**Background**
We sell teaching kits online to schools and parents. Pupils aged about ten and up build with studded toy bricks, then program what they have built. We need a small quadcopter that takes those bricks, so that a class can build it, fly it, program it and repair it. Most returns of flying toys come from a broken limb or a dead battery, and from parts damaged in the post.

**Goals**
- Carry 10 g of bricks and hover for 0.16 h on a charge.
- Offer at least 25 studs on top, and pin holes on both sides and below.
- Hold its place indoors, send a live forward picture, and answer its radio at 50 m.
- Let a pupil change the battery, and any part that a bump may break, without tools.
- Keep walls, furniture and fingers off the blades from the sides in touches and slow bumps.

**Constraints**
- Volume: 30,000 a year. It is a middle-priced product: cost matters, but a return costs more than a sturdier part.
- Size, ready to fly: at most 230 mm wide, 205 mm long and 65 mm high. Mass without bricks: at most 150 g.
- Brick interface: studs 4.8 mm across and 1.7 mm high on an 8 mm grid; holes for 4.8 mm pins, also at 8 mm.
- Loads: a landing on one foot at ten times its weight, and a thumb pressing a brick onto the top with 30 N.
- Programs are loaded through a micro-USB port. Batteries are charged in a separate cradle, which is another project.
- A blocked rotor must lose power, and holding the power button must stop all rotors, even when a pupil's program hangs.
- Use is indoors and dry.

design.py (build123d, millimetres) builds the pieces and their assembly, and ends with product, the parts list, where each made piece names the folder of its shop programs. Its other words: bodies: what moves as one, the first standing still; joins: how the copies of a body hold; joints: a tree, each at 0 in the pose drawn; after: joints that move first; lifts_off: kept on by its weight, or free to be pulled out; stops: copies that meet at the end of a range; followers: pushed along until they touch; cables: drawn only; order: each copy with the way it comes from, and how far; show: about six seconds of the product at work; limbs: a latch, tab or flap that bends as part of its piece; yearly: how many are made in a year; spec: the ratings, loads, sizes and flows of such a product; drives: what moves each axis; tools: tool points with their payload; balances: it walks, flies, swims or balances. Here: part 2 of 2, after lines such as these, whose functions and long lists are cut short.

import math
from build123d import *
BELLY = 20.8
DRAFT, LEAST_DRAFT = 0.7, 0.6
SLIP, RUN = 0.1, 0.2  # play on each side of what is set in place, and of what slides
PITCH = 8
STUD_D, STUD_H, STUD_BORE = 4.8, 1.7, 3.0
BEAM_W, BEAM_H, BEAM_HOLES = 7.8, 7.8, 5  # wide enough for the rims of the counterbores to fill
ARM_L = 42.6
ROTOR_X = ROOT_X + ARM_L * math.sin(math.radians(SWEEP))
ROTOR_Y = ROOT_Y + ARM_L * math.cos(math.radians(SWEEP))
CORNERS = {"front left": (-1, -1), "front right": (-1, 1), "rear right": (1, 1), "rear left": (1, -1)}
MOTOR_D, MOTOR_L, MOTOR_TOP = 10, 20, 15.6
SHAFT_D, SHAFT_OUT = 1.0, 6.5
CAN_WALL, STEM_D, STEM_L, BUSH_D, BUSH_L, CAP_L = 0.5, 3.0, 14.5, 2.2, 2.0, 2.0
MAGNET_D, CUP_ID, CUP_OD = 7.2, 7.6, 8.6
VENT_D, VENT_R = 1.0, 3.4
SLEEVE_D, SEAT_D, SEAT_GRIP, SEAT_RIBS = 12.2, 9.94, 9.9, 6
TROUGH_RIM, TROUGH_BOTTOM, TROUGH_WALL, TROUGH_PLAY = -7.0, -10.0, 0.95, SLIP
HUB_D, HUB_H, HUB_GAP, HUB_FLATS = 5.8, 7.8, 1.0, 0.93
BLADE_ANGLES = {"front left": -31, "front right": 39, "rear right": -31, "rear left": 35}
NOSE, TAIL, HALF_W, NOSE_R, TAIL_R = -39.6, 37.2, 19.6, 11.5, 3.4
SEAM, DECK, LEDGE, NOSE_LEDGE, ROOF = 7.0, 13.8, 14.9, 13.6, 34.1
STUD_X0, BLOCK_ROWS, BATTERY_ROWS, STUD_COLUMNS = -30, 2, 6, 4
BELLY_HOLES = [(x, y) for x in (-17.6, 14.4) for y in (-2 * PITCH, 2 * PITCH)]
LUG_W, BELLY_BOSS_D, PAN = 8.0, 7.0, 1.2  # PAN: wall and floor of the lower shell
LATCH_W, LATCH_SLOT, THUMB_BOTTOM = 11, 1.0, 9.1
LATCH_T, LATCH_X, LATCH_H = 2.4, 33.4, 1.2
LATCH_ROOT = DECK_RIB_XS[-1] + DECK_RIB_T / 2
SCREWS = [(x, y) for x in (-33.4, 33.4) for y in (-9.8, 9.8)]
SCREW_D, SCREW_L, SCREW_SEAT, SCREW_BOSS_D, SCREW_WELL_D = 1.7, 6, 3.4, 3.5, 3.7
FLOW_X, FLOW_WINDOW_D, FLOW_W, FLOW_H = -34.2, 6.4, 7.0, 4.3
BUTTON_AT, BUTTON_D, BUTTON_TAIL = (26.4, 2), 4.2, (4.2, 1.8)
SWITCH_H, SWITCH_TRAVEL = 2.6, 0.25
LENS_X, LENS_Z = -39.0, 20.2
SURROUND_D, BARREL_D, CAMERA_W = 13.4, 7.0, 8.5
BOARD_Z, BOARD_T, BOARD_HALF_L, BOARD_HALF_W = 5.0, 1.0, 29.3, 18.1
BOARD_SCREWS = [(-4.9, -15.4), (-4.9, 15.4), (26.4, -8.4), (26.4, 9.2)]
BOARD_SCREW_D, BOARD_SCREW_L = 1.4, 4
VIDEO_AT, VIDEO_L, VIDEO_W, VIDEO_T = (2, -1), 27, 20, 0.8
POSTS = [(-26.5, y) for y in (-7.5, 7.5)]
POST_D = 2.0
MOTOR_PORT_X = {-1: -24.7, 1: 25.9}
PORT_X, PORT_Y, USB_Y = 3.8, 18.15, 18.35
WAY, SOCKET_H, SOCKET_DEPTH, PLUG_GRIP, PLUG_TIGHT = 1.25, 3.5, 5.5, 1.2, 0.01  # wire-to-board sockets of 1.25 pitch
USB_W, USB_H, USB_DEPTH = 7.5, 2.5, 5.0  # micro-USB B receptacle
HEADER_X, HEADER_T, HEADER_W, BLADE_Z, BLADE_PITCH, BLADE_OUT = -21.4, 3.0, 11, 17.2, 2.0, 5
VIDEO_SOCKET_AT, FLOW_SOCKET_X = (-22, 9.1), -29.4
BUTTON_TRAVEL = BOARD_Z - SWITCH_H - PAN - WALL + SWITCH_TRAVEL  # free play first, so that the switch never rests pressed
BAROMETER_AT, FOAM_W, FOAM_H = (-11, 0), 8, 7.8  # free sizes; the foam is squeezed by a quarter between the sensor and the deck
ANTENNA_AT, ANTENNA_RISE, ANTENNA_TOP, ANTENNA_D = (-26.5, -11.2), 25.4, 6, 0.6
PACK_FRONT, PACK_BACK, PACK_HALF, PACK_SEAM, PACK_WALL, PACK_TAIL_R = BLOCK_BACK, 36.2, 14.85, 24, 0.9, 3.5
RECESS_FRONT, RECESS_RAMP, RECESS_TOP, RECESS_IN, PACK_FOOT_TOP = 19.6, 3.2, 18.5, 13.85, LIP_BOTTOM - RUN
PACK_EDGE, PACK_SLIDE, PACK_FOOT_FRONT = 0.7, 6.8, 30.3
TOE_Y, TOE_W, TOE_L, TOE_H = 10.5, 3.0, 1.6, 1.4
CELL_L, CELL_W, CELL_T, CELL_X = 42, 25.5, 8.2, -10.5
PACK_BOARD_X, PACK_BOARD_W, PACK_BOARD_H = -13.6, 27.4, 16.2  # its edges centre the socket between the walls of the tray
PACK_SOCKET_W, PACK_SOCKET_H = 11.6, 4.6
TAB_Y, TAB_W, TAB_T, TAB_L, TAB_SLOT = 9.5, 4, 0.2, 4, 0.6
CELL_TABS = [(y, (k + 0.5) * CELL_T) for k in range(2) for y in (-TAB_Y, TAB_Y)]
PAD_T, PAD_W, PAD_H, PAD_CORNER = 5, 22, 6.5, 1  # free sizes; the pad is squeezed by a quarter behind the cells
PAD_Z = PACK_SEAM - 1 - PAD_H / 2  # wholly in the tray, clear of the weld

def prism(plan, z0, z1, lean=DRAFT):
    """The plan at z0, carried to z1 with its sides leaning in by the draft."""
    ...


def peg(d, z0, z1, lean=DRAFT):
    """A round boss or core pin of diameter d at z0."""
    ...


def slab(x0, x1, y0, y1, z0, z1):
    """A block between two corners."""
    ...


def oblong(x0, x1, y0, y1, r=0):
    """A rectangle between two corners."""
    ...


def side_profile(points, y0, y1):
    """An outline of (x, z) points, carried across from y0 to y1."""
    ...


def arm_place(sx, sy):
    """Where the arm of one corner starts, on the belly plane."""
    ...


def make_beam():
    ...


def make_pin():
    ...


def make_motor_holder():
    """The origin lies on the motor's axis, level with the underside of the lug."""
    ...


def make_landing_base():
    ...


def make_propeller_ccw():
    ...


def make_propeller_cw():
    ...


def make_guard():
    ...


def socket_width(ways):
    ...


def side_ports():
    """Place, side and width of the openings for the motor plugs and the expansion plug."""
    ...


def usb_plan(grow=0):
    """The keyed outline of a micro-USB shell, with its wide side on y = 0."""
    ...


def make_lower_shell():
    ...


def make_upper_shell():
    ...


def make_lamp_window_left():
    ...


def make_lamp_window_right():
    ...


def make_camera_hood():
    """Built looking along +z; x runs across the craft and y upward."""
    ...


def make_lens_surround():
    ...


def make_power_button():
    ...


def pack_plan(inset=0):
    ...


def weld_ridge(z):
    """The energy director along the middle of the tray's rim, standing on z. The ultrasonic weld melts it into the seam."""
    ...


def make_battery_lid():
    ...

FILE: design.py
def pack_recess(side, grow=0):
    """The hollow in the side of the tray into which an ear of the deck reaches."""
    outline = [(RECESS_FRONT - 1.3 * grow, DECK - 1), (RECESS_FRONT - 1.3 * grow, DECK), (RECESS_FRONT + RECESS_RAMP - grow / 2, RECESS_TOP + grow), (PACK_BACK + 1, RECESS_TOP + grow), (PACK_BACK + 1, DECK - 1)]
    with BuildPart() as recess:
        add(side_profile(outline, 0, side * (PACK_HALF + 1)))
        add(prism(oblong(0, PACK_BACK + 2, grow - RECESS_IN, RECESS_IN - grow), RECESS_TOP + grow, DECK - 1, LEAST_DRAFT), mode=Mode.SUBTRACT)
    return recess.part


def latch_notch(grow=0):
    """The notch under the tail of the battery, in which the hook of the latch stands."""
    return slab(LATCH_X - RUN - grow, PACK_BACK + 1, -LATCH_W / 2 - 0.4 - grow, LATCH_W / 2 + 0.4 + grow, DECK - 1, DECK + LATCH_H + 0.2 + grow)


def tray_room(inset):
    """The inside of the battery tray, an inset within its outside, with its corners rounded by half the wall."""
    with BuildPart() as room:
        add(prism(pack_plan(inset), PACK_SEAM, DECK + inset, LEAST_DRAFT))
        add([pack_recess(-1, inset), pack_recess(1, inset), latch_notch(inset)], mode=Mode.SUBTRACT)
        fillet([e for e in room.edges() if not e.is_interior and e.center().Z < PACK_SEAM - 1], PACK_WALL / 2)
    return room.part


def socket_window():
    """The opening in the nose of the battery, in front of its five slots."""
    return slab(PACK_FRONT - 3, PACK_FRONT + PACK_WALL + 0.2, 0.4 - PACK_SOCKET_W / 2, PACK_SOCKET_W / 2 - 0.4, BLADE_Z - PACK_SOCKET_H / 2 + 0.3, BLADE_Z + PACK_SOCKET_H / 2 - 0.3)


def make_battery_tray():
    floor = DECK + PACK_WALL
    with BuildPart() as tray:
        add(prism(pack_plan(), PACK_SEAM, DECK, LEAST_DRAFT))
        add([pack_recess(-1), pack_recess(1), latch_notch(), tray_room(PACK_WALL), socket_window()], mode=Mode.SUBTRACT)
        for side in (-1, 1):
            add(slab(PACK_FOOT_FRONT, PACK_BACK - 0.8, side * (RECESS_IN - 0.3), side * (PACK_HALF - 0.05), DECK, PACK_FOOT_TOP))
            add(slab(PACK_FRONT - TOE_L, PACK_FRONT + 0.5, side * (TOE_Y - TOE_W / 2), side * (TOE_Y + TOE_W / 2), DECK, DECK + TOE_H))
            # Ribs form the slot of the pack board and centre the cells; their tips lead the lid on
            for x in (PACK_BOARD_X - SLIP - 0.55, PACK_BOARD_X + BOARD_T + SLIP + 0.55, 2, 15):
                add(prism(oblong(x - 0.55, x + 0.55, side * (CELL_W / 2 + SLIP), side * (PACK_HALF - 0.4)), floor - 0.3, PACK_SEAM, LEAST_DRAFT))
                add(slab(x - 0.45, x + 0.45, side * (CELL_W / 2 + RUN), side * (PACK_HALF - PACK_WALL - SLIP), PACK_SEAM, PACK_SEAM + 1.5))
            # A low kerb stops the cells short of the board, against the push of the pad
            add(prism(oblong(CELL_X - 1, CELL_X, side * 6, side * 11.5), floor - 0.3, floor + 1.8, LEAST_DRAFT))
        add(weld_ridge(PACK_SEAM))
    return tray.part


def make_cell():
    with BuildPart() as cell:
        Box(CELL_L, CELL_W, CELL_T, align=(Align.MIN, Align.CENTER, Align.MIN))
        fillet(cell.edges().filter_by(Axis.X), 1.5)
        with Locations((0, -TAB_Y, CELL_T / 2), (0, TAB_Y, CELL_T / 2)):
            Box(TAB_L, TAB_W, TAB_T, align=(Align.MAX, Align.CENTER, Align.CENTER))
    return cell.part


def make_cell_pad():
    with BuildPart() as pad:
        with BuildSketch():
            RectangleRounded(PAD_W, PAD_H, PAD_CORNER)
        extrude(amount=PAD_T)
    return pad.part


def make_pack_board():
    """The origin is the middle of the lower edge, on the side of the socket; the flat cell tabs are soldered in its four plated slots."""
    with BuildPart() as board:
        with BuildSketch():
            with Locations((0, PACK_BOARD_H / 2)):
                RectangleRounded(PACK_BOARD_W, PACK_BOARD_H, 1)
            with Locations(*CELL_TABS):
                SlotCenterToCenter(TAB_W, TAB_SLOT, mode=Mode.SUBTRACT)
        extrude(amount=BOARD_T)
    return board.part


def blade_places():
    return [(k - 2) * BLADE_PITCH for k in range(5)]


def make_pack_socket():
    """Five-way blade socket; its back lies on x = 0 and its slots open toward -x."""
    deep = PACK_BOARD_X - PACK_FRONT - PACK_WALL - 0.15
    with BuildPart() as socket:
        Box(deep, PACK_SOCKET_W, PACK_SOCKET_H, align=(Align.MAX, Align.CENTER, Align.CENTER))
        chamfer(socket.edges().group_by(Axis.X)[0], 0.25)
        add([slab(-deep, -0.8, y - 0.3, y + 0.3, -1.6, 1.6) for y in blade_places()], mode=Mode.SUBTRACT)
    return socket.part


def make_blade_header():
    """Five-way blade header that stands on the flight controller."""
    rise = BLADE_Z - BOARD_Z - BOARD_T
    with BuildPart() as header:
        Box(HEADER_T, HEADER_W, rise + 2.2, align=(Align.CENTER, Align.CENTER, Align.MIN))
        tip = HEADER_T / 2 + BLADE_OUT
        add([side_profile([(0, rise - 1.3), (tip - 0.5, rise - 1.3), (tip, rise - 0.8), (tip, rise + 0.8), (tip - 0.5, rise + 1.3), (0, rise + 1.3)], y - 0.3, y + 0.3) for y in blade_places()])
    return header.part


# Electronics

def board_plan():
    with BuildSketch() as plan:
        RectangleRounded(2 * BOARD_HALF_L, 2 * BOARD_HALF_W, 1.5)
        for x, y in BELLY_HOLES:
            with Locations((x, y + math.copysign(2, y))):
                SlotCenterToCenter(4, BELLY_BOSS_D + 0.6, rotation=90, mode=Mode.SUBTRACT)
    return plan.sketch


def make_flight_controller():
    with BuildPart() as board:
        extrude(board_plan(), BOARD_T)
        with Locations(*BOARD_SCREWS):
            Hole((BOARD_SCREW_D + 0.3) / 2)
        with Locations(*POSTS):
            Hole((POST_D + 0.2) / 2)
    return board.part


def socket(ways):
    """Side-entry socket with a keyway, as it hangs under the board: its mouth lies on y = 0 and faces +y."""
    w = socket_width(ways)
    with BuildPart() as body:
        add(slab(-w / 2, w / 2, -SOCKET_DEPTH, 0, -SOCKET_H, 0))
        add([slab(0.5 - w / 2, w / 2 - 0.5, -3.2, 0, 0.5 - SOCKET_H, -0.5), slab(-0.5, 0.5, -2, 0, -SOCKET_H, -1)], mode=Mode.SUBTRACT)
        add(contact_pins(ways))
    return body.part


def contact_pins(ways):
    return [slab(x - 0.15, x + 0.15, -3.2, -1, -2, -1.5) for x in ((k - (ways - 1) / 2) * WAY for k in range(ways))]


def plug(ways):
    w = socket_width(ways)
    with BuildPart() as body:
        add(slab(0.5 - w / 2 - PLUG_TIGHT, w / 2 - 0.5 + PLUG_TIGHT, -3.2, 0, 0.5 - SOCKET_H - PLUG_TIGHT, PLUG_TIGHT - 0.5))
        add(slab(-0.45, 0.45, -1.9, 0, 0.1 - SOCKET_H, -1))
        add(slab(0.2 - w / 2, w / 2 - 0.2, 0, PLUG_GRIP, 0.2 - SOCKET_H, -0.3))
        add(contact_pins(ways), mode=Mode.SUBTRACT)
    return body.part


def make_motor_socket():
    return socket(2)


def make_signal_socket():
    return socket(4)


def make_motor_plug():
    return plug(2)


def make_flow_plug():
    return plug(4)


def make_usb_socket():
    with BuildPart() as usb:
        extrude(Plane.XZ * Pos(0, -0.2) * usb_plan(), USB_DEPTH)
        add(slab(-USB_W / 2 + 0.5, USB_W / 2 - 0.5, -USB_DEPTH, -0.5, -0.4, 0))
        extrude(Plane.XZ * Pos(0, -0.2) * usb_plan(-0.3), 3.6, mode=Mode.SUBTRACT)
        add(slab(-2.5, 2.5, -3.8, -0.8, -1.4, -0.8))
    return usb.part


def make_video_socket():
    with BuildPart() as body:
        Box(3.2, socket_width(4), 4.2, align=(Align.CENTER, Align.CENTER, Align.MIN))
        add([slab(-1.1, 1.1, -2.9, 2.9, 1, 4.2), slab(1, 1.6, -1, 1, 2, 4.2)], mode=Mode.SUBTRACT)
    return body.part


def make_video_plug():
    with BuildPart() as body:
        add([slab(-1.1 - PLUG_TIGHT, 1.1 + PLUG_TIGHT, -2.9, 2.9, 1, 4.2), slab(1, 1.5, -0.95, 0.95, 2.1, 4.2), slab(-1.4, 1.5, -3.2, 3.2, 4.2, 5.2)])
    return body.part


def make_switch_body():
    with BuildPart() as body:
        Box(3.2, 4.2, 1.8, align=(Align.CENTER, Align.CENTER, Align.MAX))
        add(peg(2.3, -1.8, -1.05, 0), mode=Mode.SUBTRACT)
    return body.part


def make_switch_plunger():
    with BuildPart() as plunger:
        add(peg(2.2, -1.05 - SWITCH_TRAVEL, -SWITCH_H, 0))
    return plunger.part


def make_antenna():
    """A quarter wave, upright in the empty camera block, with the board as its ground."""
    with BuildPart() as wire:
        with BuildLine():
            FilletPolyline((0, 0, 0), (0, 0, ANTENNA_RISE), (0, ANTENNA_TOP, ANTENNA_RISE), radius=1.2)
        with BuildSketch():
            Circle(ANTENNA_D / 2)
        sweep()
    return wire.part


def make_barometer_foam():
    with BuildPart() as foam:
        with BuildSketch():
            RectangleRounded(FOAM_W, FOAM_W, PAD_CORNER)
        extrude(amount=FOAM_H)
    return foam.part


def make_video_board():
    """Wi-Fi video module, soldered flat under the flight controller, whose planes spread its heat; its shield and aerial face the grilles in the belly."""
    with BuildPart() as module:
        Box(VIDEO_L, VIDEO_W, VIDEO_T, align=(Align.CENTER, Align.CENTER, Align.MAX))
        add([slab(-7, VIDEO_L / 2 - 1, 1 - VIDEO_W / 2, VIDEO_W / 2 - 1, -VIDEO_T, -VIDEO_T - 1.8), slab(-12, -9, -5, 5, -VIDEO_T, -VIDEO_T - 2)])
    return module.part


def make_camera():
    """Built looking along +z, with z = 0 on the face of the hood's lens wall."""
    with BuildPart() as camera:
        add([slab(-CAMERA_W / 2, CAMERA_W / 2, -CAMERA_W / 2, CAMERA_W / 2, -6, -1.9), peg(BARREL_D, -1.9, 0, 0)])
        with BuildSketch(Plane.XZ):
            Polygon((0, -0.9), (1.7, -0.9), (1.7, -0.5), (2.9, 0), (0, 0), align=None)
        revolve(axis=Axis.Z, mode=Mode.SUBTRACT)
    return camera.part


def make_camera_lens():
    with BuildPart() as lens:
        with BuildSketch(Plane.XZ):
            with BuildLine():
                Polyline((0, -0.1), (0, -0.9), (1.7, -0.9), (1.7, -0.5))
                TangentArc((0, -0.1), (1.7, -0.5), tangent=(1, 0))
            make_face()
        revolve(axis=Axis.Z)
    return lens.part


def make_flow_camera():
    with BuildPart() as camera:
        add([slab(-FLOW_W / 2, FLOW_W / 2, -FLOW_W / 2, FLOW_W / 2, PAN, PAN + FLOW_H), peg(FLOW_WINDOW_D - 0.2, PAN, 0.1, 0)])
        add(peg(4, 0.1, 0.7, 60), mode=Mode.SUBTRACT)
    return camera.part


# Motor: the front face of the can lies on z = 0

def tube(bore, d, z0, z1):
    with BuildPart() as solid:
        with BuildSketch(Plane.XY.offset(z0)):
            Circle(d / 2)
            Circle(bore / 2, mode=Mode.SUBTRACT)
        extrude(amount=z1 - z0)
    return solid.part


def make_motor_can():
    with BuildPart() as can:
        Cylinder(MOTOR_D / 2, MOTOR_L, align=(Align.CENTER, Align.CENTER, Align.MAX))
        fillet(can.edges().group_by(Axis.Z)[-1], 0.5)
        add(peg(MOTOR_D - 2 * CAN_WALL, -MOTOR_L, -CAN_WALL, 0), mode=Mode.SUBTRACT)
        add(peg(STEM_D, -STEM_L, 0.4, 0))
        Hole(BUSH_D / 2)
        with PolarLocations(VENT_R, 6):
            Hole(VENT_D / 2, CAN_WALL)
    return can.part


def make_motor_magnet():
    with BuildPart() as magnet:
        add(tube(STEM_D, MAGNET_D, -STEM_L, -1.5))
    return magnet.part


def make_motor_bush():
    with BuildPart() as bush:
        add(tube(SHAFT_D + 0.04, BUSH_D, 0, BUSH_L))
    return bush.part


def motor_cap(hand):
    """Hand 1 turns anticlockwise, seen from the shaft's end."""
    with BuildPart() as cap:
        add(peg(MOTOR_D - 2 * CAN_WALL, -MOTOR_L, CAP_L - MOTOR_L, 0))
        add(peg(5, CAP_L - MOTOR_L, 0.8 - MOTOR_L, 0), mode=Mode.SUBTRACT)
        # Two brushes trail on the commutator, laid for one sense of turning
        add([slab(2.6 * hand * side, -0.6 * hand * side, side * 1.03, side * 1.2, 1.1 - MOTOR_L, 1.7 - MOTOR_L) for side in (-1, 1)])
    return cap.part


def make_motor_cap_cw():
    return motor_cap(-1)


def make_motor_cap_ccw():
    return motor_cap(1)


def make_motor_shaft():
    with BuildPart() as shaft:
        add(peg(SHAFT_D, 0.85 - MOTOR_L, SHAFT_OUT, 0))
        chamfer(shaft.edges().group_by(Axis.Z)[-1], 0.1)
    return shaft.part


def make_motor_winding():
    """The copper cup with its end plate and commutator."""
    plate = -STEM_L - 0.1
    with BuildPart() as winding:
        add([tube(CUP_ID, CUP_OD, plate - 1, -1.2), tube(SHAFT_D, CUP_OD, plate - 2, plate - 0.6), tube(SHAFT_D, 2, 1 - MOTOR_L, plate)])
    return winding.part


def tapping_screw(d, length):
    """Pan-head screw for plastics; the head bears on z = 0."""
    head, high = 0.95 * d, 0.83 * d
    with BuildPart() as screw:
        with BuildSketch(Plane.XZ):
            Polygon((0, -length), (0.15, -length), (d / 2, 0.8 * d - length), (d / 2, 0), (head, 0), (head, 0.58 * high), (0.7 * head, high), (0, high), align=None)
        revolve(axis=Axis.Z)
        with BuildSketch(Plane.XY.offset(high)):
            Rectangle(d, d / 4)
            Rectangle(d / 4, d)
        extrude(amount=-0.6 * high, mode=Mode.SUBTRACT)
    return screw.part


def make_shell_screw():
    return tapping_screw(SCREW_D, SCREW_L)


def make_board_screw():
    return tapping_screw(BOARD_SCREW_D, BOARD_SCREW_L)


# Places

HULL = Pos(0, 0, BELLY)
ARMS = [HULL * arm_place(*corner) for corner in CORNERS.values()]
MOTORS = [arm * Pos(ARM_L, 0, MOTOR_TOP) for arm in ARMS]
PROPS = [HULL * Pos(sx * ROTOR_X, sy * ROTOR_Y, MOTOR_TOP + HUB_GAP) * Rot(Z=BLADE_ANGLES[name]) for name, (sx, sy) in CORNERS.items()]
PORTS = [HULL * Pos(x, side * PORT_Y, BOARD_Z) * Rot(Z=90 - 90 * side) for x, side, _ in side_ports()]
VIDEO_PORT = HULL * Pos(*VIDEO_SOCKET_AT, BOARD_Z + BOARD_T)
FLOW_PORT = HULL * Pos(FLOW_SOCKET_X, 0, BOARD_Z + BOARD_T) * Rot(Z=90) * Rot(Y=180)
EYE = HULL * Plane((LENS_X, 0, LENS_Z), x_dir=(0, -1, 0), z_dir=(-1, 0, 0)).location
ACROSS = Plane.YZ.location

if __name__ == "__main__":
    beam, pin, holder, base, guard = make_beam(), make_pin(), make_motor_holder(), make_landing_base(), make_guard()
    can, magnet, bush, shaft, winding = make_motor_can(), make_motor_magnet(), make_motor_bush(), make_motor_shaft(), make_motor_winding()
    clockwise_cap, anticlockwise_cap = make_motor_cap_cw(), make_motor_cap_ccw()
    clockwise, anticlockwise, cell = make_propeller_cw(), make_propeller_ccw(), make_cell()
    motor_socket, motor_plug, signal_socket = make_motor_socket(), make_motor_plug(), make_signal_socket()
    shell_screw, board_screw = make_shell_screw(), make_board_screw()
    assembly = Compound(children=[
        HULL * make_lower_shell(),  # Lower shell-1
        HULL * make_upper_shell(),  # Upper shell-1
        HULL * make_lamp_window_left(),  # Lamp window left-1
        HULL * make_lamp_window_right(),  # Lamp window right-1
        EYE * make_camera_hood(),  # Camera hood-1
        EYE * make_lens_surround(),  # Lens surround-1
        EYE * make_camera(),  # Camera-1
        EYE * make_camera_lens(),  # Camera lens-1
        HULL * Pos(*VIDEO_AT, BOARD_Z) * make_video_board(),  # Video board-1
        HULL * Pos(FLOW_X, 0) * make_flow_camera(),  # Flow camera-1
        HULL * Pos(0, 0, BOARD_Z) * make_flight_controller(),  # Flight controller-1
        *[port * motor_socket for port in PORTS[:4]],  # Motor socket
        *[port * motor_plug for port in PORTS[:4]],  # Motor plug
        HULL * Pos(PORT_X, -USB_Y, BOARD_Z) * Rot(Z=180) * make_usb_socket(),  # USB socket-1
        *[place * signal_socket for place in (PORTS[4], FLOW_PORT)],  # Signal socket
        FLOW_PORT * make_flow_plug(),  # Flow plug-1
        VIDEO_PORT * make_video_socket(),  # Video socket-1
        VIDEO_PORT * make_video_plug(),  # Video plug-1
        HULL * Pos(HEADER_X, 0, BOARD_Z + BOARD_T) * make_blade_header(),  # Blade header-1
        HULL * Pos(*ANTENNA_AT, BOARD_Z + BOARD_T) * make_antenna(),  # Antenna-1
        HULL * Pos(*BAROMETER_AT, DECK - 0.3 - FOAM_H) * make_barometer_foam(),  # Barometer foam-1
        HULL * Pos(*BUTTON_AT, BOARD_Z) * make_switch_body(),  # Switch body-1
        HULL * Pos(*BUTTON_AT, BOARD_Z) * make_switch_plunger(),  # Switch plunger-1
        HULL * Pos(*BUTTON_AT) * make_power_button(),  # Power button-1
        *[HULL * Pos(x, y, BOARD_Z + BOARD_T) * board_screw for x, y in BOARD_SCREWS],  # Board screw
        *[HULL * Pos(x, y, SCREW_SEAT) * Rot(X=180) * shell_screw for x, y in SCREWS],  # Shell screw
        HULL * make_battery_tray(),  # Battery tray-1
        HULL * make_battery_lid(),  # Battery lid-1
        *[HULL * Pos(CELL_X, 0, DECK + PACK_WALL + k * CELL_T) * cell for k in range(2)],  # Cell
        HULL * Pos((CELL_X + CELL_L + PACK_BACK - PACK_WALL - PAD_T) / 2, 0, PAD_Z) * ACROSS * make_cell_pad(),  # Cell pad-1
        HULL * Pos(PACK_BOARD_X, 0, DECK + PACK_WALL) * ACROSS * make_pack_board(),  # Pack board-1
        HULL * Pos(PACK_BOARD_X, 0, BLADE_Z) * make_pack_socket(),  # Pack socket-1
        *[arm * Pos(0, 0, -BEAM_H) * beam for arm in ARMS],  # Beam
        *[arm * Pos(k * PITCH) * pin for arm in ARMS for k in (0, 1, 3, 4)],  # Pin
        *[arm * Pos(ARM_L) * holder for arm in ARMS],  # Motor holder
        *[arm * base for arm in ARMS],  # Landing base
        *[place * can for place in MOTORS[0::2]],  # Motor can CW
        *[place * magnet for place in MOTORS[0::2]],  # Motor magnet CW
        *[place * Pos(0, 0, z) * bush for place in MOTORS[0::2] for z in (0.4 - BUSH_L, -STEM_L)],  # Motor bush CW
        *[place * clockwise_cap for place in MOTORS[0::2]],  # Motor brush cap CW
        *[place * shaft for place in MOTORS[0::2]],  # Motor shaft CW
        *[place * winding for place in MOTORS[0::2]],  # Motor winding CW
        *[place * can for place in MOTORS[1::2]],  # Motor can CCW
        *[place * magnet for place in MOTORS[1::2]],  # Motor magnet CCW
        *[place * Pos(0, 0, z) * bush for place in MOTORS[1::2] for z in (0.4 - BUSH_L, -STEM_L)],  # Motor bush CCW
        *[place * anticlockwise_cap for place in MOTORS[1::2]],  # Motor brush cap CCW
        *[place * shaft for place in MOTORS[1::2]],  # Motor shaft CCW
        *[place * winding for place in MOTORS[1::2]],  # Motor winding CCW
        *[place * clockwise for place in PROPS[0::2]],  # Propeller CW
        *[place * anticlockwise for place in PROPS[1::2]],  # Propeller CCW
        *[HULL * Rot(Z=turn) * Pos(0, ROTOR_Y) * guard for turn in (180, 0)],  # Guard
    ])

WHITE, GREY = "#f2f2f0 plastic", "#a6a9b1 plastic"
MOTOR = {hand: f"coreless motor 10 x 20, shaft 1, 7.4 V, 32000 rpm, 2 A, {sense}" for hand, sense in (("CW", "clockwise"), ("CCW", "anticlockwise"))}
MOTOR_PARTS = {"can": ("steel, nickel plated", "nickel", 2.7), "magnet": ("neodymium magnet", "dark steel", 3.1), "bush": ("sintered bronze", "bronze", 0.04),
               "brush cap": ("PA6", "black plastic", 0.15), "shaft": ("stainless steel", "steel", 0.16), "winding": ("copper", "copper", 1.1)}
CAMERA = "camera module 8 MP, 88 degrees, 3.3 V 0.3 W, with four-core USB lead"
SWITCH = "tactile switch 4.2 x 3.2 x 2.6, surface mount, 1.6 N"


def made(folder, material, finish):
    return {"folder": folder, "material": material, "finish": finish}


def bought(name, material, finish, grams):
    return {"bought": name, "material": material, "finish": finish, "grams": grams}


PIECES = {
    "Lower shell": made("lower_shell", "PC-ABS", WHITE),
    "Upper shell": made("upper_shell", "PC-ABS", WHITE),
    "Lamp window left": made("lamp_window_left", "PC", "#ece6e4 plastic"),
    "Lamp window right": made("lamp_window_right", "PC", "#ece6e4 plastic"),
    "Camera hood": made("camera_hood", "PC-ABS", WHITE),
    "Lens surround": made("lens_surround", "PC-ABS", "#2a2a2c plastic"),
    "Power button": made("power_button", "PC-ABS", WHITE),
    "Battery tray": made("battery_tray", "PC-ABS", GREY),
    "Battery lid": made("battery_lid", "PC-ABS", GREY),
    "Beam": made("beam", "PC-ABS", GREY),
    "Pin": made("pin", "acetal (POM)", "black plastic"),
    "Motor holder": made("motor_holder", "PC-ABS", GREY),
    "Landing base": made("landing_base", "PC-ABS", GREY),
    "Guard": made("guard", "PC-ABS", GREY),
    "Propeller CW": made("propeller_cw", "PP", "clear"),
    "Propeller CCW": made("propeller_ccw", "PP", "clear"),
    "Flight controller": made("flight_controller", "FR4", "green plastic"),
    "Pack board": made("pack_board", "FR4", "green plastic"),
    "Barometer foam": made("barometer_foam", "foam", "black foam"),
    "Cell pad": made("cell_pad", "foam", "black foam"),
    **{f"Motor {part} {hand}": bought(name, *data) for hand, name in MOTOR.items() for part, data in MOTOR_PARTS.items()},
    "Camera": bought(CAMERA, "PC", "#6d6a6c plastic", 0.7),
    "Camera lens": bought(CAMERA, "glass", "#b8737c plastic", 0.02),
    "Video board": bought("Wi-Fi video module 1080p, 3.3 V 1 W, surface mount, with on-ground chip aerial and enable pin", "FR4", "#1c2a24 plastic", 2.2),
    "Flow camera": bought("optical flow camera module, 3.3 V 0.05 W, with flat lead", "PC", "black plastic", 0.5),
    "Motor socket": bought("wire-to-board socket, 1.25 pitch, 2 ways, side entry, 2.5 A", "PA6", "#f4f0e6 plastic", 0.06),
    "Motor plug": bought("crimp plug, 1.25 pitch, 2 ways, keyed, 2.5 A", "PA6", "#f4f0e6 plastic", 0.04),
    "Signal socket": bought("wire-to-board socket, 1.25 pitch, 4 ways, side entry", "PA6", "#f4f0e6 plastic", 0.1),
    "Video socket": bought("wire-to-board socket, 1.25 pitch, 4 ways, top entry", "PA6", "#f4f0e6 plastic", 0.1),
    "Video plug": bought("crimp plug for top entry, 1.25 pitch, 4 ways, keyed", "PA6", "#f4f0e6 plastic", 0.07),
    "Flow plug": bought("crimp plug, 1.25 pitch, 4 ways, keyed", "PA6", "#f4f0e6 plastic", 0.07),
    "USB socket": bought("micro-USB B receptacle, wired for data only", "stainless steel", "nickel", 0.25),
    "Blade header": bought("battery blade header, 2.0 pitch, 5 ways, 10 A", "PA6 and brass", "black plastic", 0.9),
    "Pack socket": bought("battery blade socket, 2.0 pitch, 5 ways, 10 A", "PA6 and bronze", "#3a3a3c plastic", 0.45),
    "Antenna": bought("wire aerial 2.4 GHz, quarter wave", "copper", "copper", 0.06),
    "Switch body": bought(SWITCH, "PA6", "black plastic", 0.05),

    "Switch plunger": bought(SWITCH, "acetal", "grey plastic", 0.01),
    "Cell": bought("lithium polymer pouch cell 822542, 3.7 V, 600 mAh, 15 A", "lithium polymer in foil", "aluminium", 14.8),
    "Shell screw": {"bought": f"TAPPING {SCREW_D}x{SCREW_L}"},
    "Board screw": {"bought": f"TAPPING {BOARD_SCREW_D}x{BOARD_SCREW_L}"},
}


def at(place, x=0, y=0, z=0):
    """A point of a placed piece, in the frame of the product."""
    return [round(v, 2) for v in (place * Pos(x, y, z)).position]


def lead(d, finish, points, body="frame"):
    """A cable that runs smoothly through the points."""
    spots = [Vector(*p) for p in points]
    ways = [(b - a).normalized() for a, b in zip(spots, spots[1:])]
    ways = [ways[0], *((a + b).normalized() for a, b in zip(ways, ways[1:])), ways[-1]]
    return {"d": d, "finish": finish, "through": [[body, list(p), [round(v, 3) for v in way]] for p, way in zip(points, ways)]}


def motor_lead(k, pole):
    """One wire from the brush cap, along the trough and round the peg, up to the plug in the fuselage's side. Plus, white or red, lies on pin 2 of every plug."""
    (sx, sy), arm, level = list(CORNERS.values())[k], ARMS[k], TROUGH_BOTTOM + TROUGH_WALL + 0.62
    inside = [(ARM_L - 2, 0.6, MOTOR_TOP - MOTOR_L), (ARM_L - 2, 0.6, -5.4), (ARM_L - 2.9, 0.6, -7.6), (ARM_L - 5.2, 0.6, level), (ARM_L - 8, 0.6, level), (26, 0.6, level),
              (21, 1.8, level), (2 * PITCH, 3.05, level), (11, 1.8, level), (6, 0.6, level), (-1, 0.5, level), (-4.4, 0.5, level)]
    port, outer = abs(MOTOR_PORT_X[sx]), 0.45 * pole * sx * sy
    loop = [(29.4, 8.6 + outer, -7.8), (26 + outer, 10.6, -6.4), (port - 0.3 + outer, 16, -4.6), (port + outer, 20.8, -3), (port + 1.2 * outer, 23.3, -0.2),
            (port + 1.4 * outer, 22.5, 2.1), (port + 1.4 * outer, 20.5, BOARD_Z - SOCKET_H / 2), (port + 1.4 * outer, PORT_Y + PLUG_GRIP, BOARD_Z - SOCKET_H / 2)]
    colour = (("white", "black") if sx * sy > 0 else ("#c0283c", "#2c4a78"))[pole < 0]
    return lead(0.8, f"{colour} plastic", [at(arm, x, pole * y, z) for x, y, z in inside] + [at(HULL, sx * x, sy * y, z) for x, y, z in loop])


def copies(piece, numbers):
    return [f"{piece}-{n}" for n in numbers]


def put(pieces, way=None, travel=None):
    step = {"put": [pieces] if isinstance(pieces, str) else pieces}
    return step | {"from": way, "travel": travel} if way else step


UP, DOWN, AHEAD, ASTERN, LEFT, RIGHT = [0, 0, 1], [0, 0, -1], [-1, 0, 0], [1, 0, 0], [0, -1, 0], [0, 1, 0]
FOUR = range(1, 5)
ROTORS = [f"rotor {name}" for name in CORNERS]
HANDED = ["CW-1", "CCW-1", "CW-2", "CCW-2"]
PROPELLERS, CANS, SHAFTS, WINDINGS = ([f"{piece} {copy}" for copy in HANDED] for piece in ("Propeller", "Motor can", "Motor shaft", "Motor winding"))
GUARDS = ["Guard-1", "Guard-2", "Guard-2", "Guard-1"]
SOLDERED = [*copies("Motor socket", FOUR), "Signal socket-1", "USB socket-1", "Video board-1", "Switch body-1", "Signal socket-2", "Video socket-1", "Blade header-1", "Antenna-1"]
BATTERY = ["Battery tray-1", "Battery lid-1", "Cell-1", "Cell-2", "Cell pad-1", "Pack board-1", "Pack socket-1"]
LATCH_TURN = 4.7

# Each inner lead has a loop of slack, so that it can be plugged while the shells lie apart
CAMERA_LEAD = [(LENS_X + 6, 0, LENS_Z), (-31.5, 0, LENS_Z), (-28.6, 0, 17), (-26.8, 2.5, 13.6), (-26.4, 7, 13.6), (-26.4, 10.4, 17.5), (-26.4, 10, 23), (-26.4, 6, 25),
               (-25.4, 1.5, 23.6), (-23.4, -1.2, 26), (-22.2, 1.5, 29.4), (-22, 6, 29.4), (*VIDEO_SOCKET_AT, 25.5), (*VIDEO_SOCKET_AT, 17), (*VIDEO_SOCKET_AT, BOARD_Z + BOARD_T + 5.2)]
FLOW_RIBBON = [(FLOW_X - 0.6, PAN + FLOW_H), (FLOW_X - 0.6, 11.5), (-33.6, 12.8), (-32.4, 11.5), (-32.4, 9.2), (-31.9, 8), (FLOW_SOCKET_X - PLUG_GRIP, BOARD_Z + BOARD_T + SOCKET_H / 2)]


def arm_joins(n):
    pins = copies("Pin", range(4 * n - 3, 4 * n + 1))
    return [*([pin, f"Beam-{n}", "snap"] for pin in pins), *([pin, "Lower shell-1", "snap"] for pin in pins[:2]), *([pin, f"Motor holder-{n}", "snap"] for pin in pins[2:]),
            [f"Landing base-{n}", f"Beam-{n}", "snap"], [CANS[n - 1], f"Motor holder-{n}", "press"], [PROPELLERS[n - 1], SHAFTS[n - 1], "press"],
            [GUARDS[n - 1], f"Motor holder-{n}", "snap"], [f"Motor plug-{n}", f"Motor socket-{n}", "press"]]


def motor_parts(n):
    hand, k = HANDED[n - 1].split("-")
    return [f"Motor {part} {hand}-{k}" for part in MOTOR_PARTS if part != "bush"] + copies(f"Motor bush {hand}", (2 * int(k) - 1, 2 * int(k)))


def spin(turns):
    """Turns of each rotor; front left and rear right go clockwise."""
    return {name: 360 * n * way for name, n, way in zip(ROTORS, turns, (-1, 1, -1, 1))}


product = {
    "name": "Brick-compatible teaching quadcopter",
    "yearly": 30000,
    "pieces": PIECES,
    "bodies": {"frame": ["Lower shell-1"], "battery": BATTERY, "button": ["Power button-1"], "plunger": ["Switch plunger-1"],
               **{name: parts for name, *parts in zip(ROTORS, PROPELLERS, SHAFTS, WINDINGS)}},
    "joins": [
        *(join for n in FOUR for join in arm_joins(n)),
        *([part, "Flight controller-1", "solder"] for part in SOLDERED),
        ["Flow plug-1", "Signal socket-2", "press"], ["Video plug-1", "Video socket-1", "press"],
        *([part, "Upper shell-1", "glue"] for part in ("Lamp window left-1", "Lamp window right-1", "Camera hood-1", "Barometer foam-1")),
        ["Camera-1", "Camera hood-1", "glue"], ["Lens surround-1", "Camera hood-1", "glue"], ["Flow camera-1", "Lower shell-1", "glue"],
        ["Battery lid-1", "Battery tray-1", "weld"], *([part, "Pack board-1", "solder"] for part in ("Pack socket-1", "Cell-1", "Cell-2")),
        ["Cell-1", "Battery tray-1", "glue"], ["Cell-2", "Cell-1", "glue"], ["Cell pad-1", "Cell-1", "glue"],
    ],
    "joints": [
        *({"name": name, "type": "hinge", "on": "frame", "moves": name, "at": at(place), "axis": UP} for name, place in zip(ROTORS, MOTORS)),
        # Toes, lips and the latch hold the battery, not its weight: it lifts off only once it has slid back to its stop
        {"name": "battery", "type": "slide", "lifts_off": True, "on": "frame", "moves": "battery", "at": at(HULL, 0, 0, DECK), "axis": ASTERN, "range": [0, PACK_SLIDE], "after": {"latch": LATCH_TURN}},
        {"name": "button", "type": "slide", "on": "frame", "moves": "button", "at": at(HULL, *BUTTON_AT), "axis": UP, "range": [0, BUTTON_TRAVEL]},
        {"name": "plunger", "type": "slide", "on": "frame", "moves": "plunger", "at": at(HULL, *BUTTON_AT, BOARD_Z - SWITCH_H), "axis": UP, "range": [0, SWITCH_TRAVEL]},
    ],
    "followers": [{"joint": "plunger", "between": ["Switch plunger-1", "Power button-1"], "toward": -1}],
    "limbs": [{"name": "latch", "of": "Upper shell-1", "box": [[LATCH_ROOT + 0.2, -LATCH_W / 2 - 0.3, THUMB_BOTTOM - 0.3], [TAIL + 1.5, LATCH_W / 2 + 0.3, DECK + LATCH_H + 0.3]],
               "at": at(HULL, LATCH_ROOT + 0.2, 0, DECK - LATCH_T / 2), "axis": RIGHT, "range": [0, LATCH_TURN]}],
    "stops": [*({"joint": "battery", "at": end, "between": ["Battery tray-1", "Upper shell-1"]} for end in (0, PACK_SLIDE)),
              {"joint": "button", "at": 0, "between": ["Power button-1", "Lower shell-1"]},
              {"joint": "button", "at": BUTTON_TRAVEL, "between": ["Power button-1", "Switch plunger-1"]},
              {"joint": "plunger", "at": SWITCH_TRAVEL, "between": ["Switch plunger-1", "Switch body-1"]},
              {"joint": "latch", "at": LATCH_TURN, "between": ["latch", "Lower shell-1"]}],
    # Direct drive, 2.2 mN m an ampere. Hover: 32 g a rotor at 17000 rpm, 2 mN m, 1 A. Full throttle: 70 g at 25000 rpm, 4.4 mN m, 2 A.
    # The speed is the unloaded motor's 32000 rpm.
    "drives": [{"joint": name, "by": [can, shaft], "rated": 0.003, "peak": 0.0044, "speed": 192000, "brake": False} for name, can, shaft in zip(ROTORS, CANS, SHAFTS)],
    "tools": [{"on": "Battery lid-1", "at": at(HULL, 0, 0, ROOF + STUD_H), "payload_kg": 0.01}],
    "balances": True,
    # VBAT, 7.4 V, 8.3 A at full throttle: two cells in series -> 10 A fuse and protection switches on the pack board -> pack socket -> blade header -> flight controller.
    #   The other blades carry the balance tap and the thermistor, for the separate charging cradle.
    # 3.3 V, 0.5 A: step-down converter U5; the power button carries only its enable signal, which the controller U1 then holds.
    #   It feeds U1, the inertial chip U2, the barometer U3, the radio U4 with its wire aerial, the lamps, the video board, both cameras and the expansion socket.
    # Motors 1 to 4, 2 A each: VBAT and low-side switches Q1 to Q4 with flyback diodes and shunts -> motor sockets 1 to 4, all wired alike -> two wires each.
    #   The clockwise motors have white and black leads, the anticlockwise ones red and blue. There are no brakes or encoders.
    # Throttle: U1 reads the battery's voltage, and its fixed firmware keeps each running motor between 3.7 and 7.4 V on average.
    # Stopping: U1 reads the button and the four shunts. Whatever its program does, comparators reset it when a motor draws over 3.5 A (U6; a blocked
    #   rotor would take 9 A, and trips it in 50 ms) or the button is held for 3 s (U7). The gate resistors then cut the motors, and U5 drops out.
    # Video board: soldered to the controller, which switches it off when it is not needed; front camera: video socket, four-core lead;
    #   flow camera: signal socket 2, flat four-core lead.
    "cables": [
        *(motor_lead(k, pole) for k in range(4) for pole in (1, -1)),
        lead(1.0, "black plastic", [at(HULL, *spot) for spot in CAMERA_LEAD]),
        lead(0.3, "#c8801e plastic", [at(HULL, x, 0, z) for x, z in FLOW_RIBBON]),
    ],
    "order": [
        put("Lower shell-1"),
        put(["Power button-1", "Flow camera-1"], UP, 15),
        {"group": "controller", "steps": [put("Flight controller-1"), put(SOLDERED[:7], DOWN, 10), put(["Switch body-1", "Switch plunger-1"], DOWN, 10),
                                          put(SOLDERED[8:10], UP, 20), put(SOLDERED[10:], UP, 20)]},
        put("@controller", UP, 20),
        put(copies("Board screw", FOUR), UP, 15),
        {"put": ["Flow plug-1"], "path": [[-4, 0, 0], [0, 0, 20]]},
        {"group": "eye", "steps": [put("Camera hood-1"), put("Lens surround-1", AHEAD, 10), put(["Camera-1", "Camera lens-1"], ASTERN, 10)]},
        {"group": "top", "steps": [put("Upper shell-1"), put("Lamp window left-1", LEFT, 10), put("Lamp window right-1", RIGHT, 10), put("@eye", AHEAD, 15), put("Barometer foam-1", DOWN, 30)]},
        # The camera's lead hangs out of the upper shell, and is plugged in just before the shells close
        put("Video plug-1", UP, 20),
        put("@top", UP, 30),
        put(copies("Shell screw", FOUR), DOWN, 12),
        put(copies("Pin", [4 * k + n for k in range(4) for n in (1, 2)]), DOWN, 12),
        put(copies("Beam", FOUR), DOWN, 12),
        put(copies("Pin", [4 * k + n for k in range(4) for n in (3, 4)]), UP, 12),
        put(copies("Motor holder", FOUR), UP, 20),
        put("Guard-1", LEFT, 60),
        put("Guard-2", RIGHT, 60),
        *(put(motor_parts(n), UP, 20) for n in FOUR),
        put(PROPELLERS, UP, 10),
        put(copies("Motor plug", (1, 4)), LEFT, 8),
        put(copies("Motor plug", (2, 3)), RIGHT, 8),
        put(copies("Landing base", FOUR), DOWN, 12),
        # The cells are taped together and soldered to their board outside the case
        {"group": "cells", "steps": [put("Pack board-1"), put("Pack socket-1", AHEAD, 10), put("Cell-1", ASTERN, 10), put("Cell-2", ASTERN, 10)]},
        {"group": "battery", "steps": [put("Battery tray-1"), put("@cells", UP, 20), put("Cell pad-1", UP, 20), put("Battery lid-1", UP, 12)]},
        {"put": ["@battery"], "path": [[PACK_SLIDE - 1.5, 0, 0], [0, 0, 30]]},
    ],
    "show": [
        {"move": {"button": BUTTON_TRAVEL}, "seconds": 0.3},
        {"move": {"button": 0}, "seconds": 0.2},
        {"move": spin((2, 2, 2, 2)), "seconds": 1.5, "steady": True},
        {"move": spin((8, 8, 8, 8)), "seconds": 2, "steady": True},
        {"move": spin((13, 13, 15, 15)), "seconds": 2, "steady": True},
    ],
    "spec": {"size": [184, 209, 57], "grams": 126, "volts": 7.4, "watts": 27, "run_hours": 0.16,
             # A rotor's thrust on a fresh battery with no throttle limit, a landing at 10 g on one foot, and a thumb that presses a brick on
             "loads": [{"on": CANS[0], "newtons": 0.85, "way": UP, "at": at(MOTORS[0])},
                       {"on": "Landing base-1", "newtons": 13, "way": UP, "at": at(ARMS[0], ARM_L + SLEEVE_D / 2, 0, -BELLY)},
                       {"on": "Battery lid-1", "newtons": 30, "way": DOWN, "at": at(HULL, STUD_X0 + 4 * PITCH, PITCH / 2, ROOF + STUD_H)}]},
}
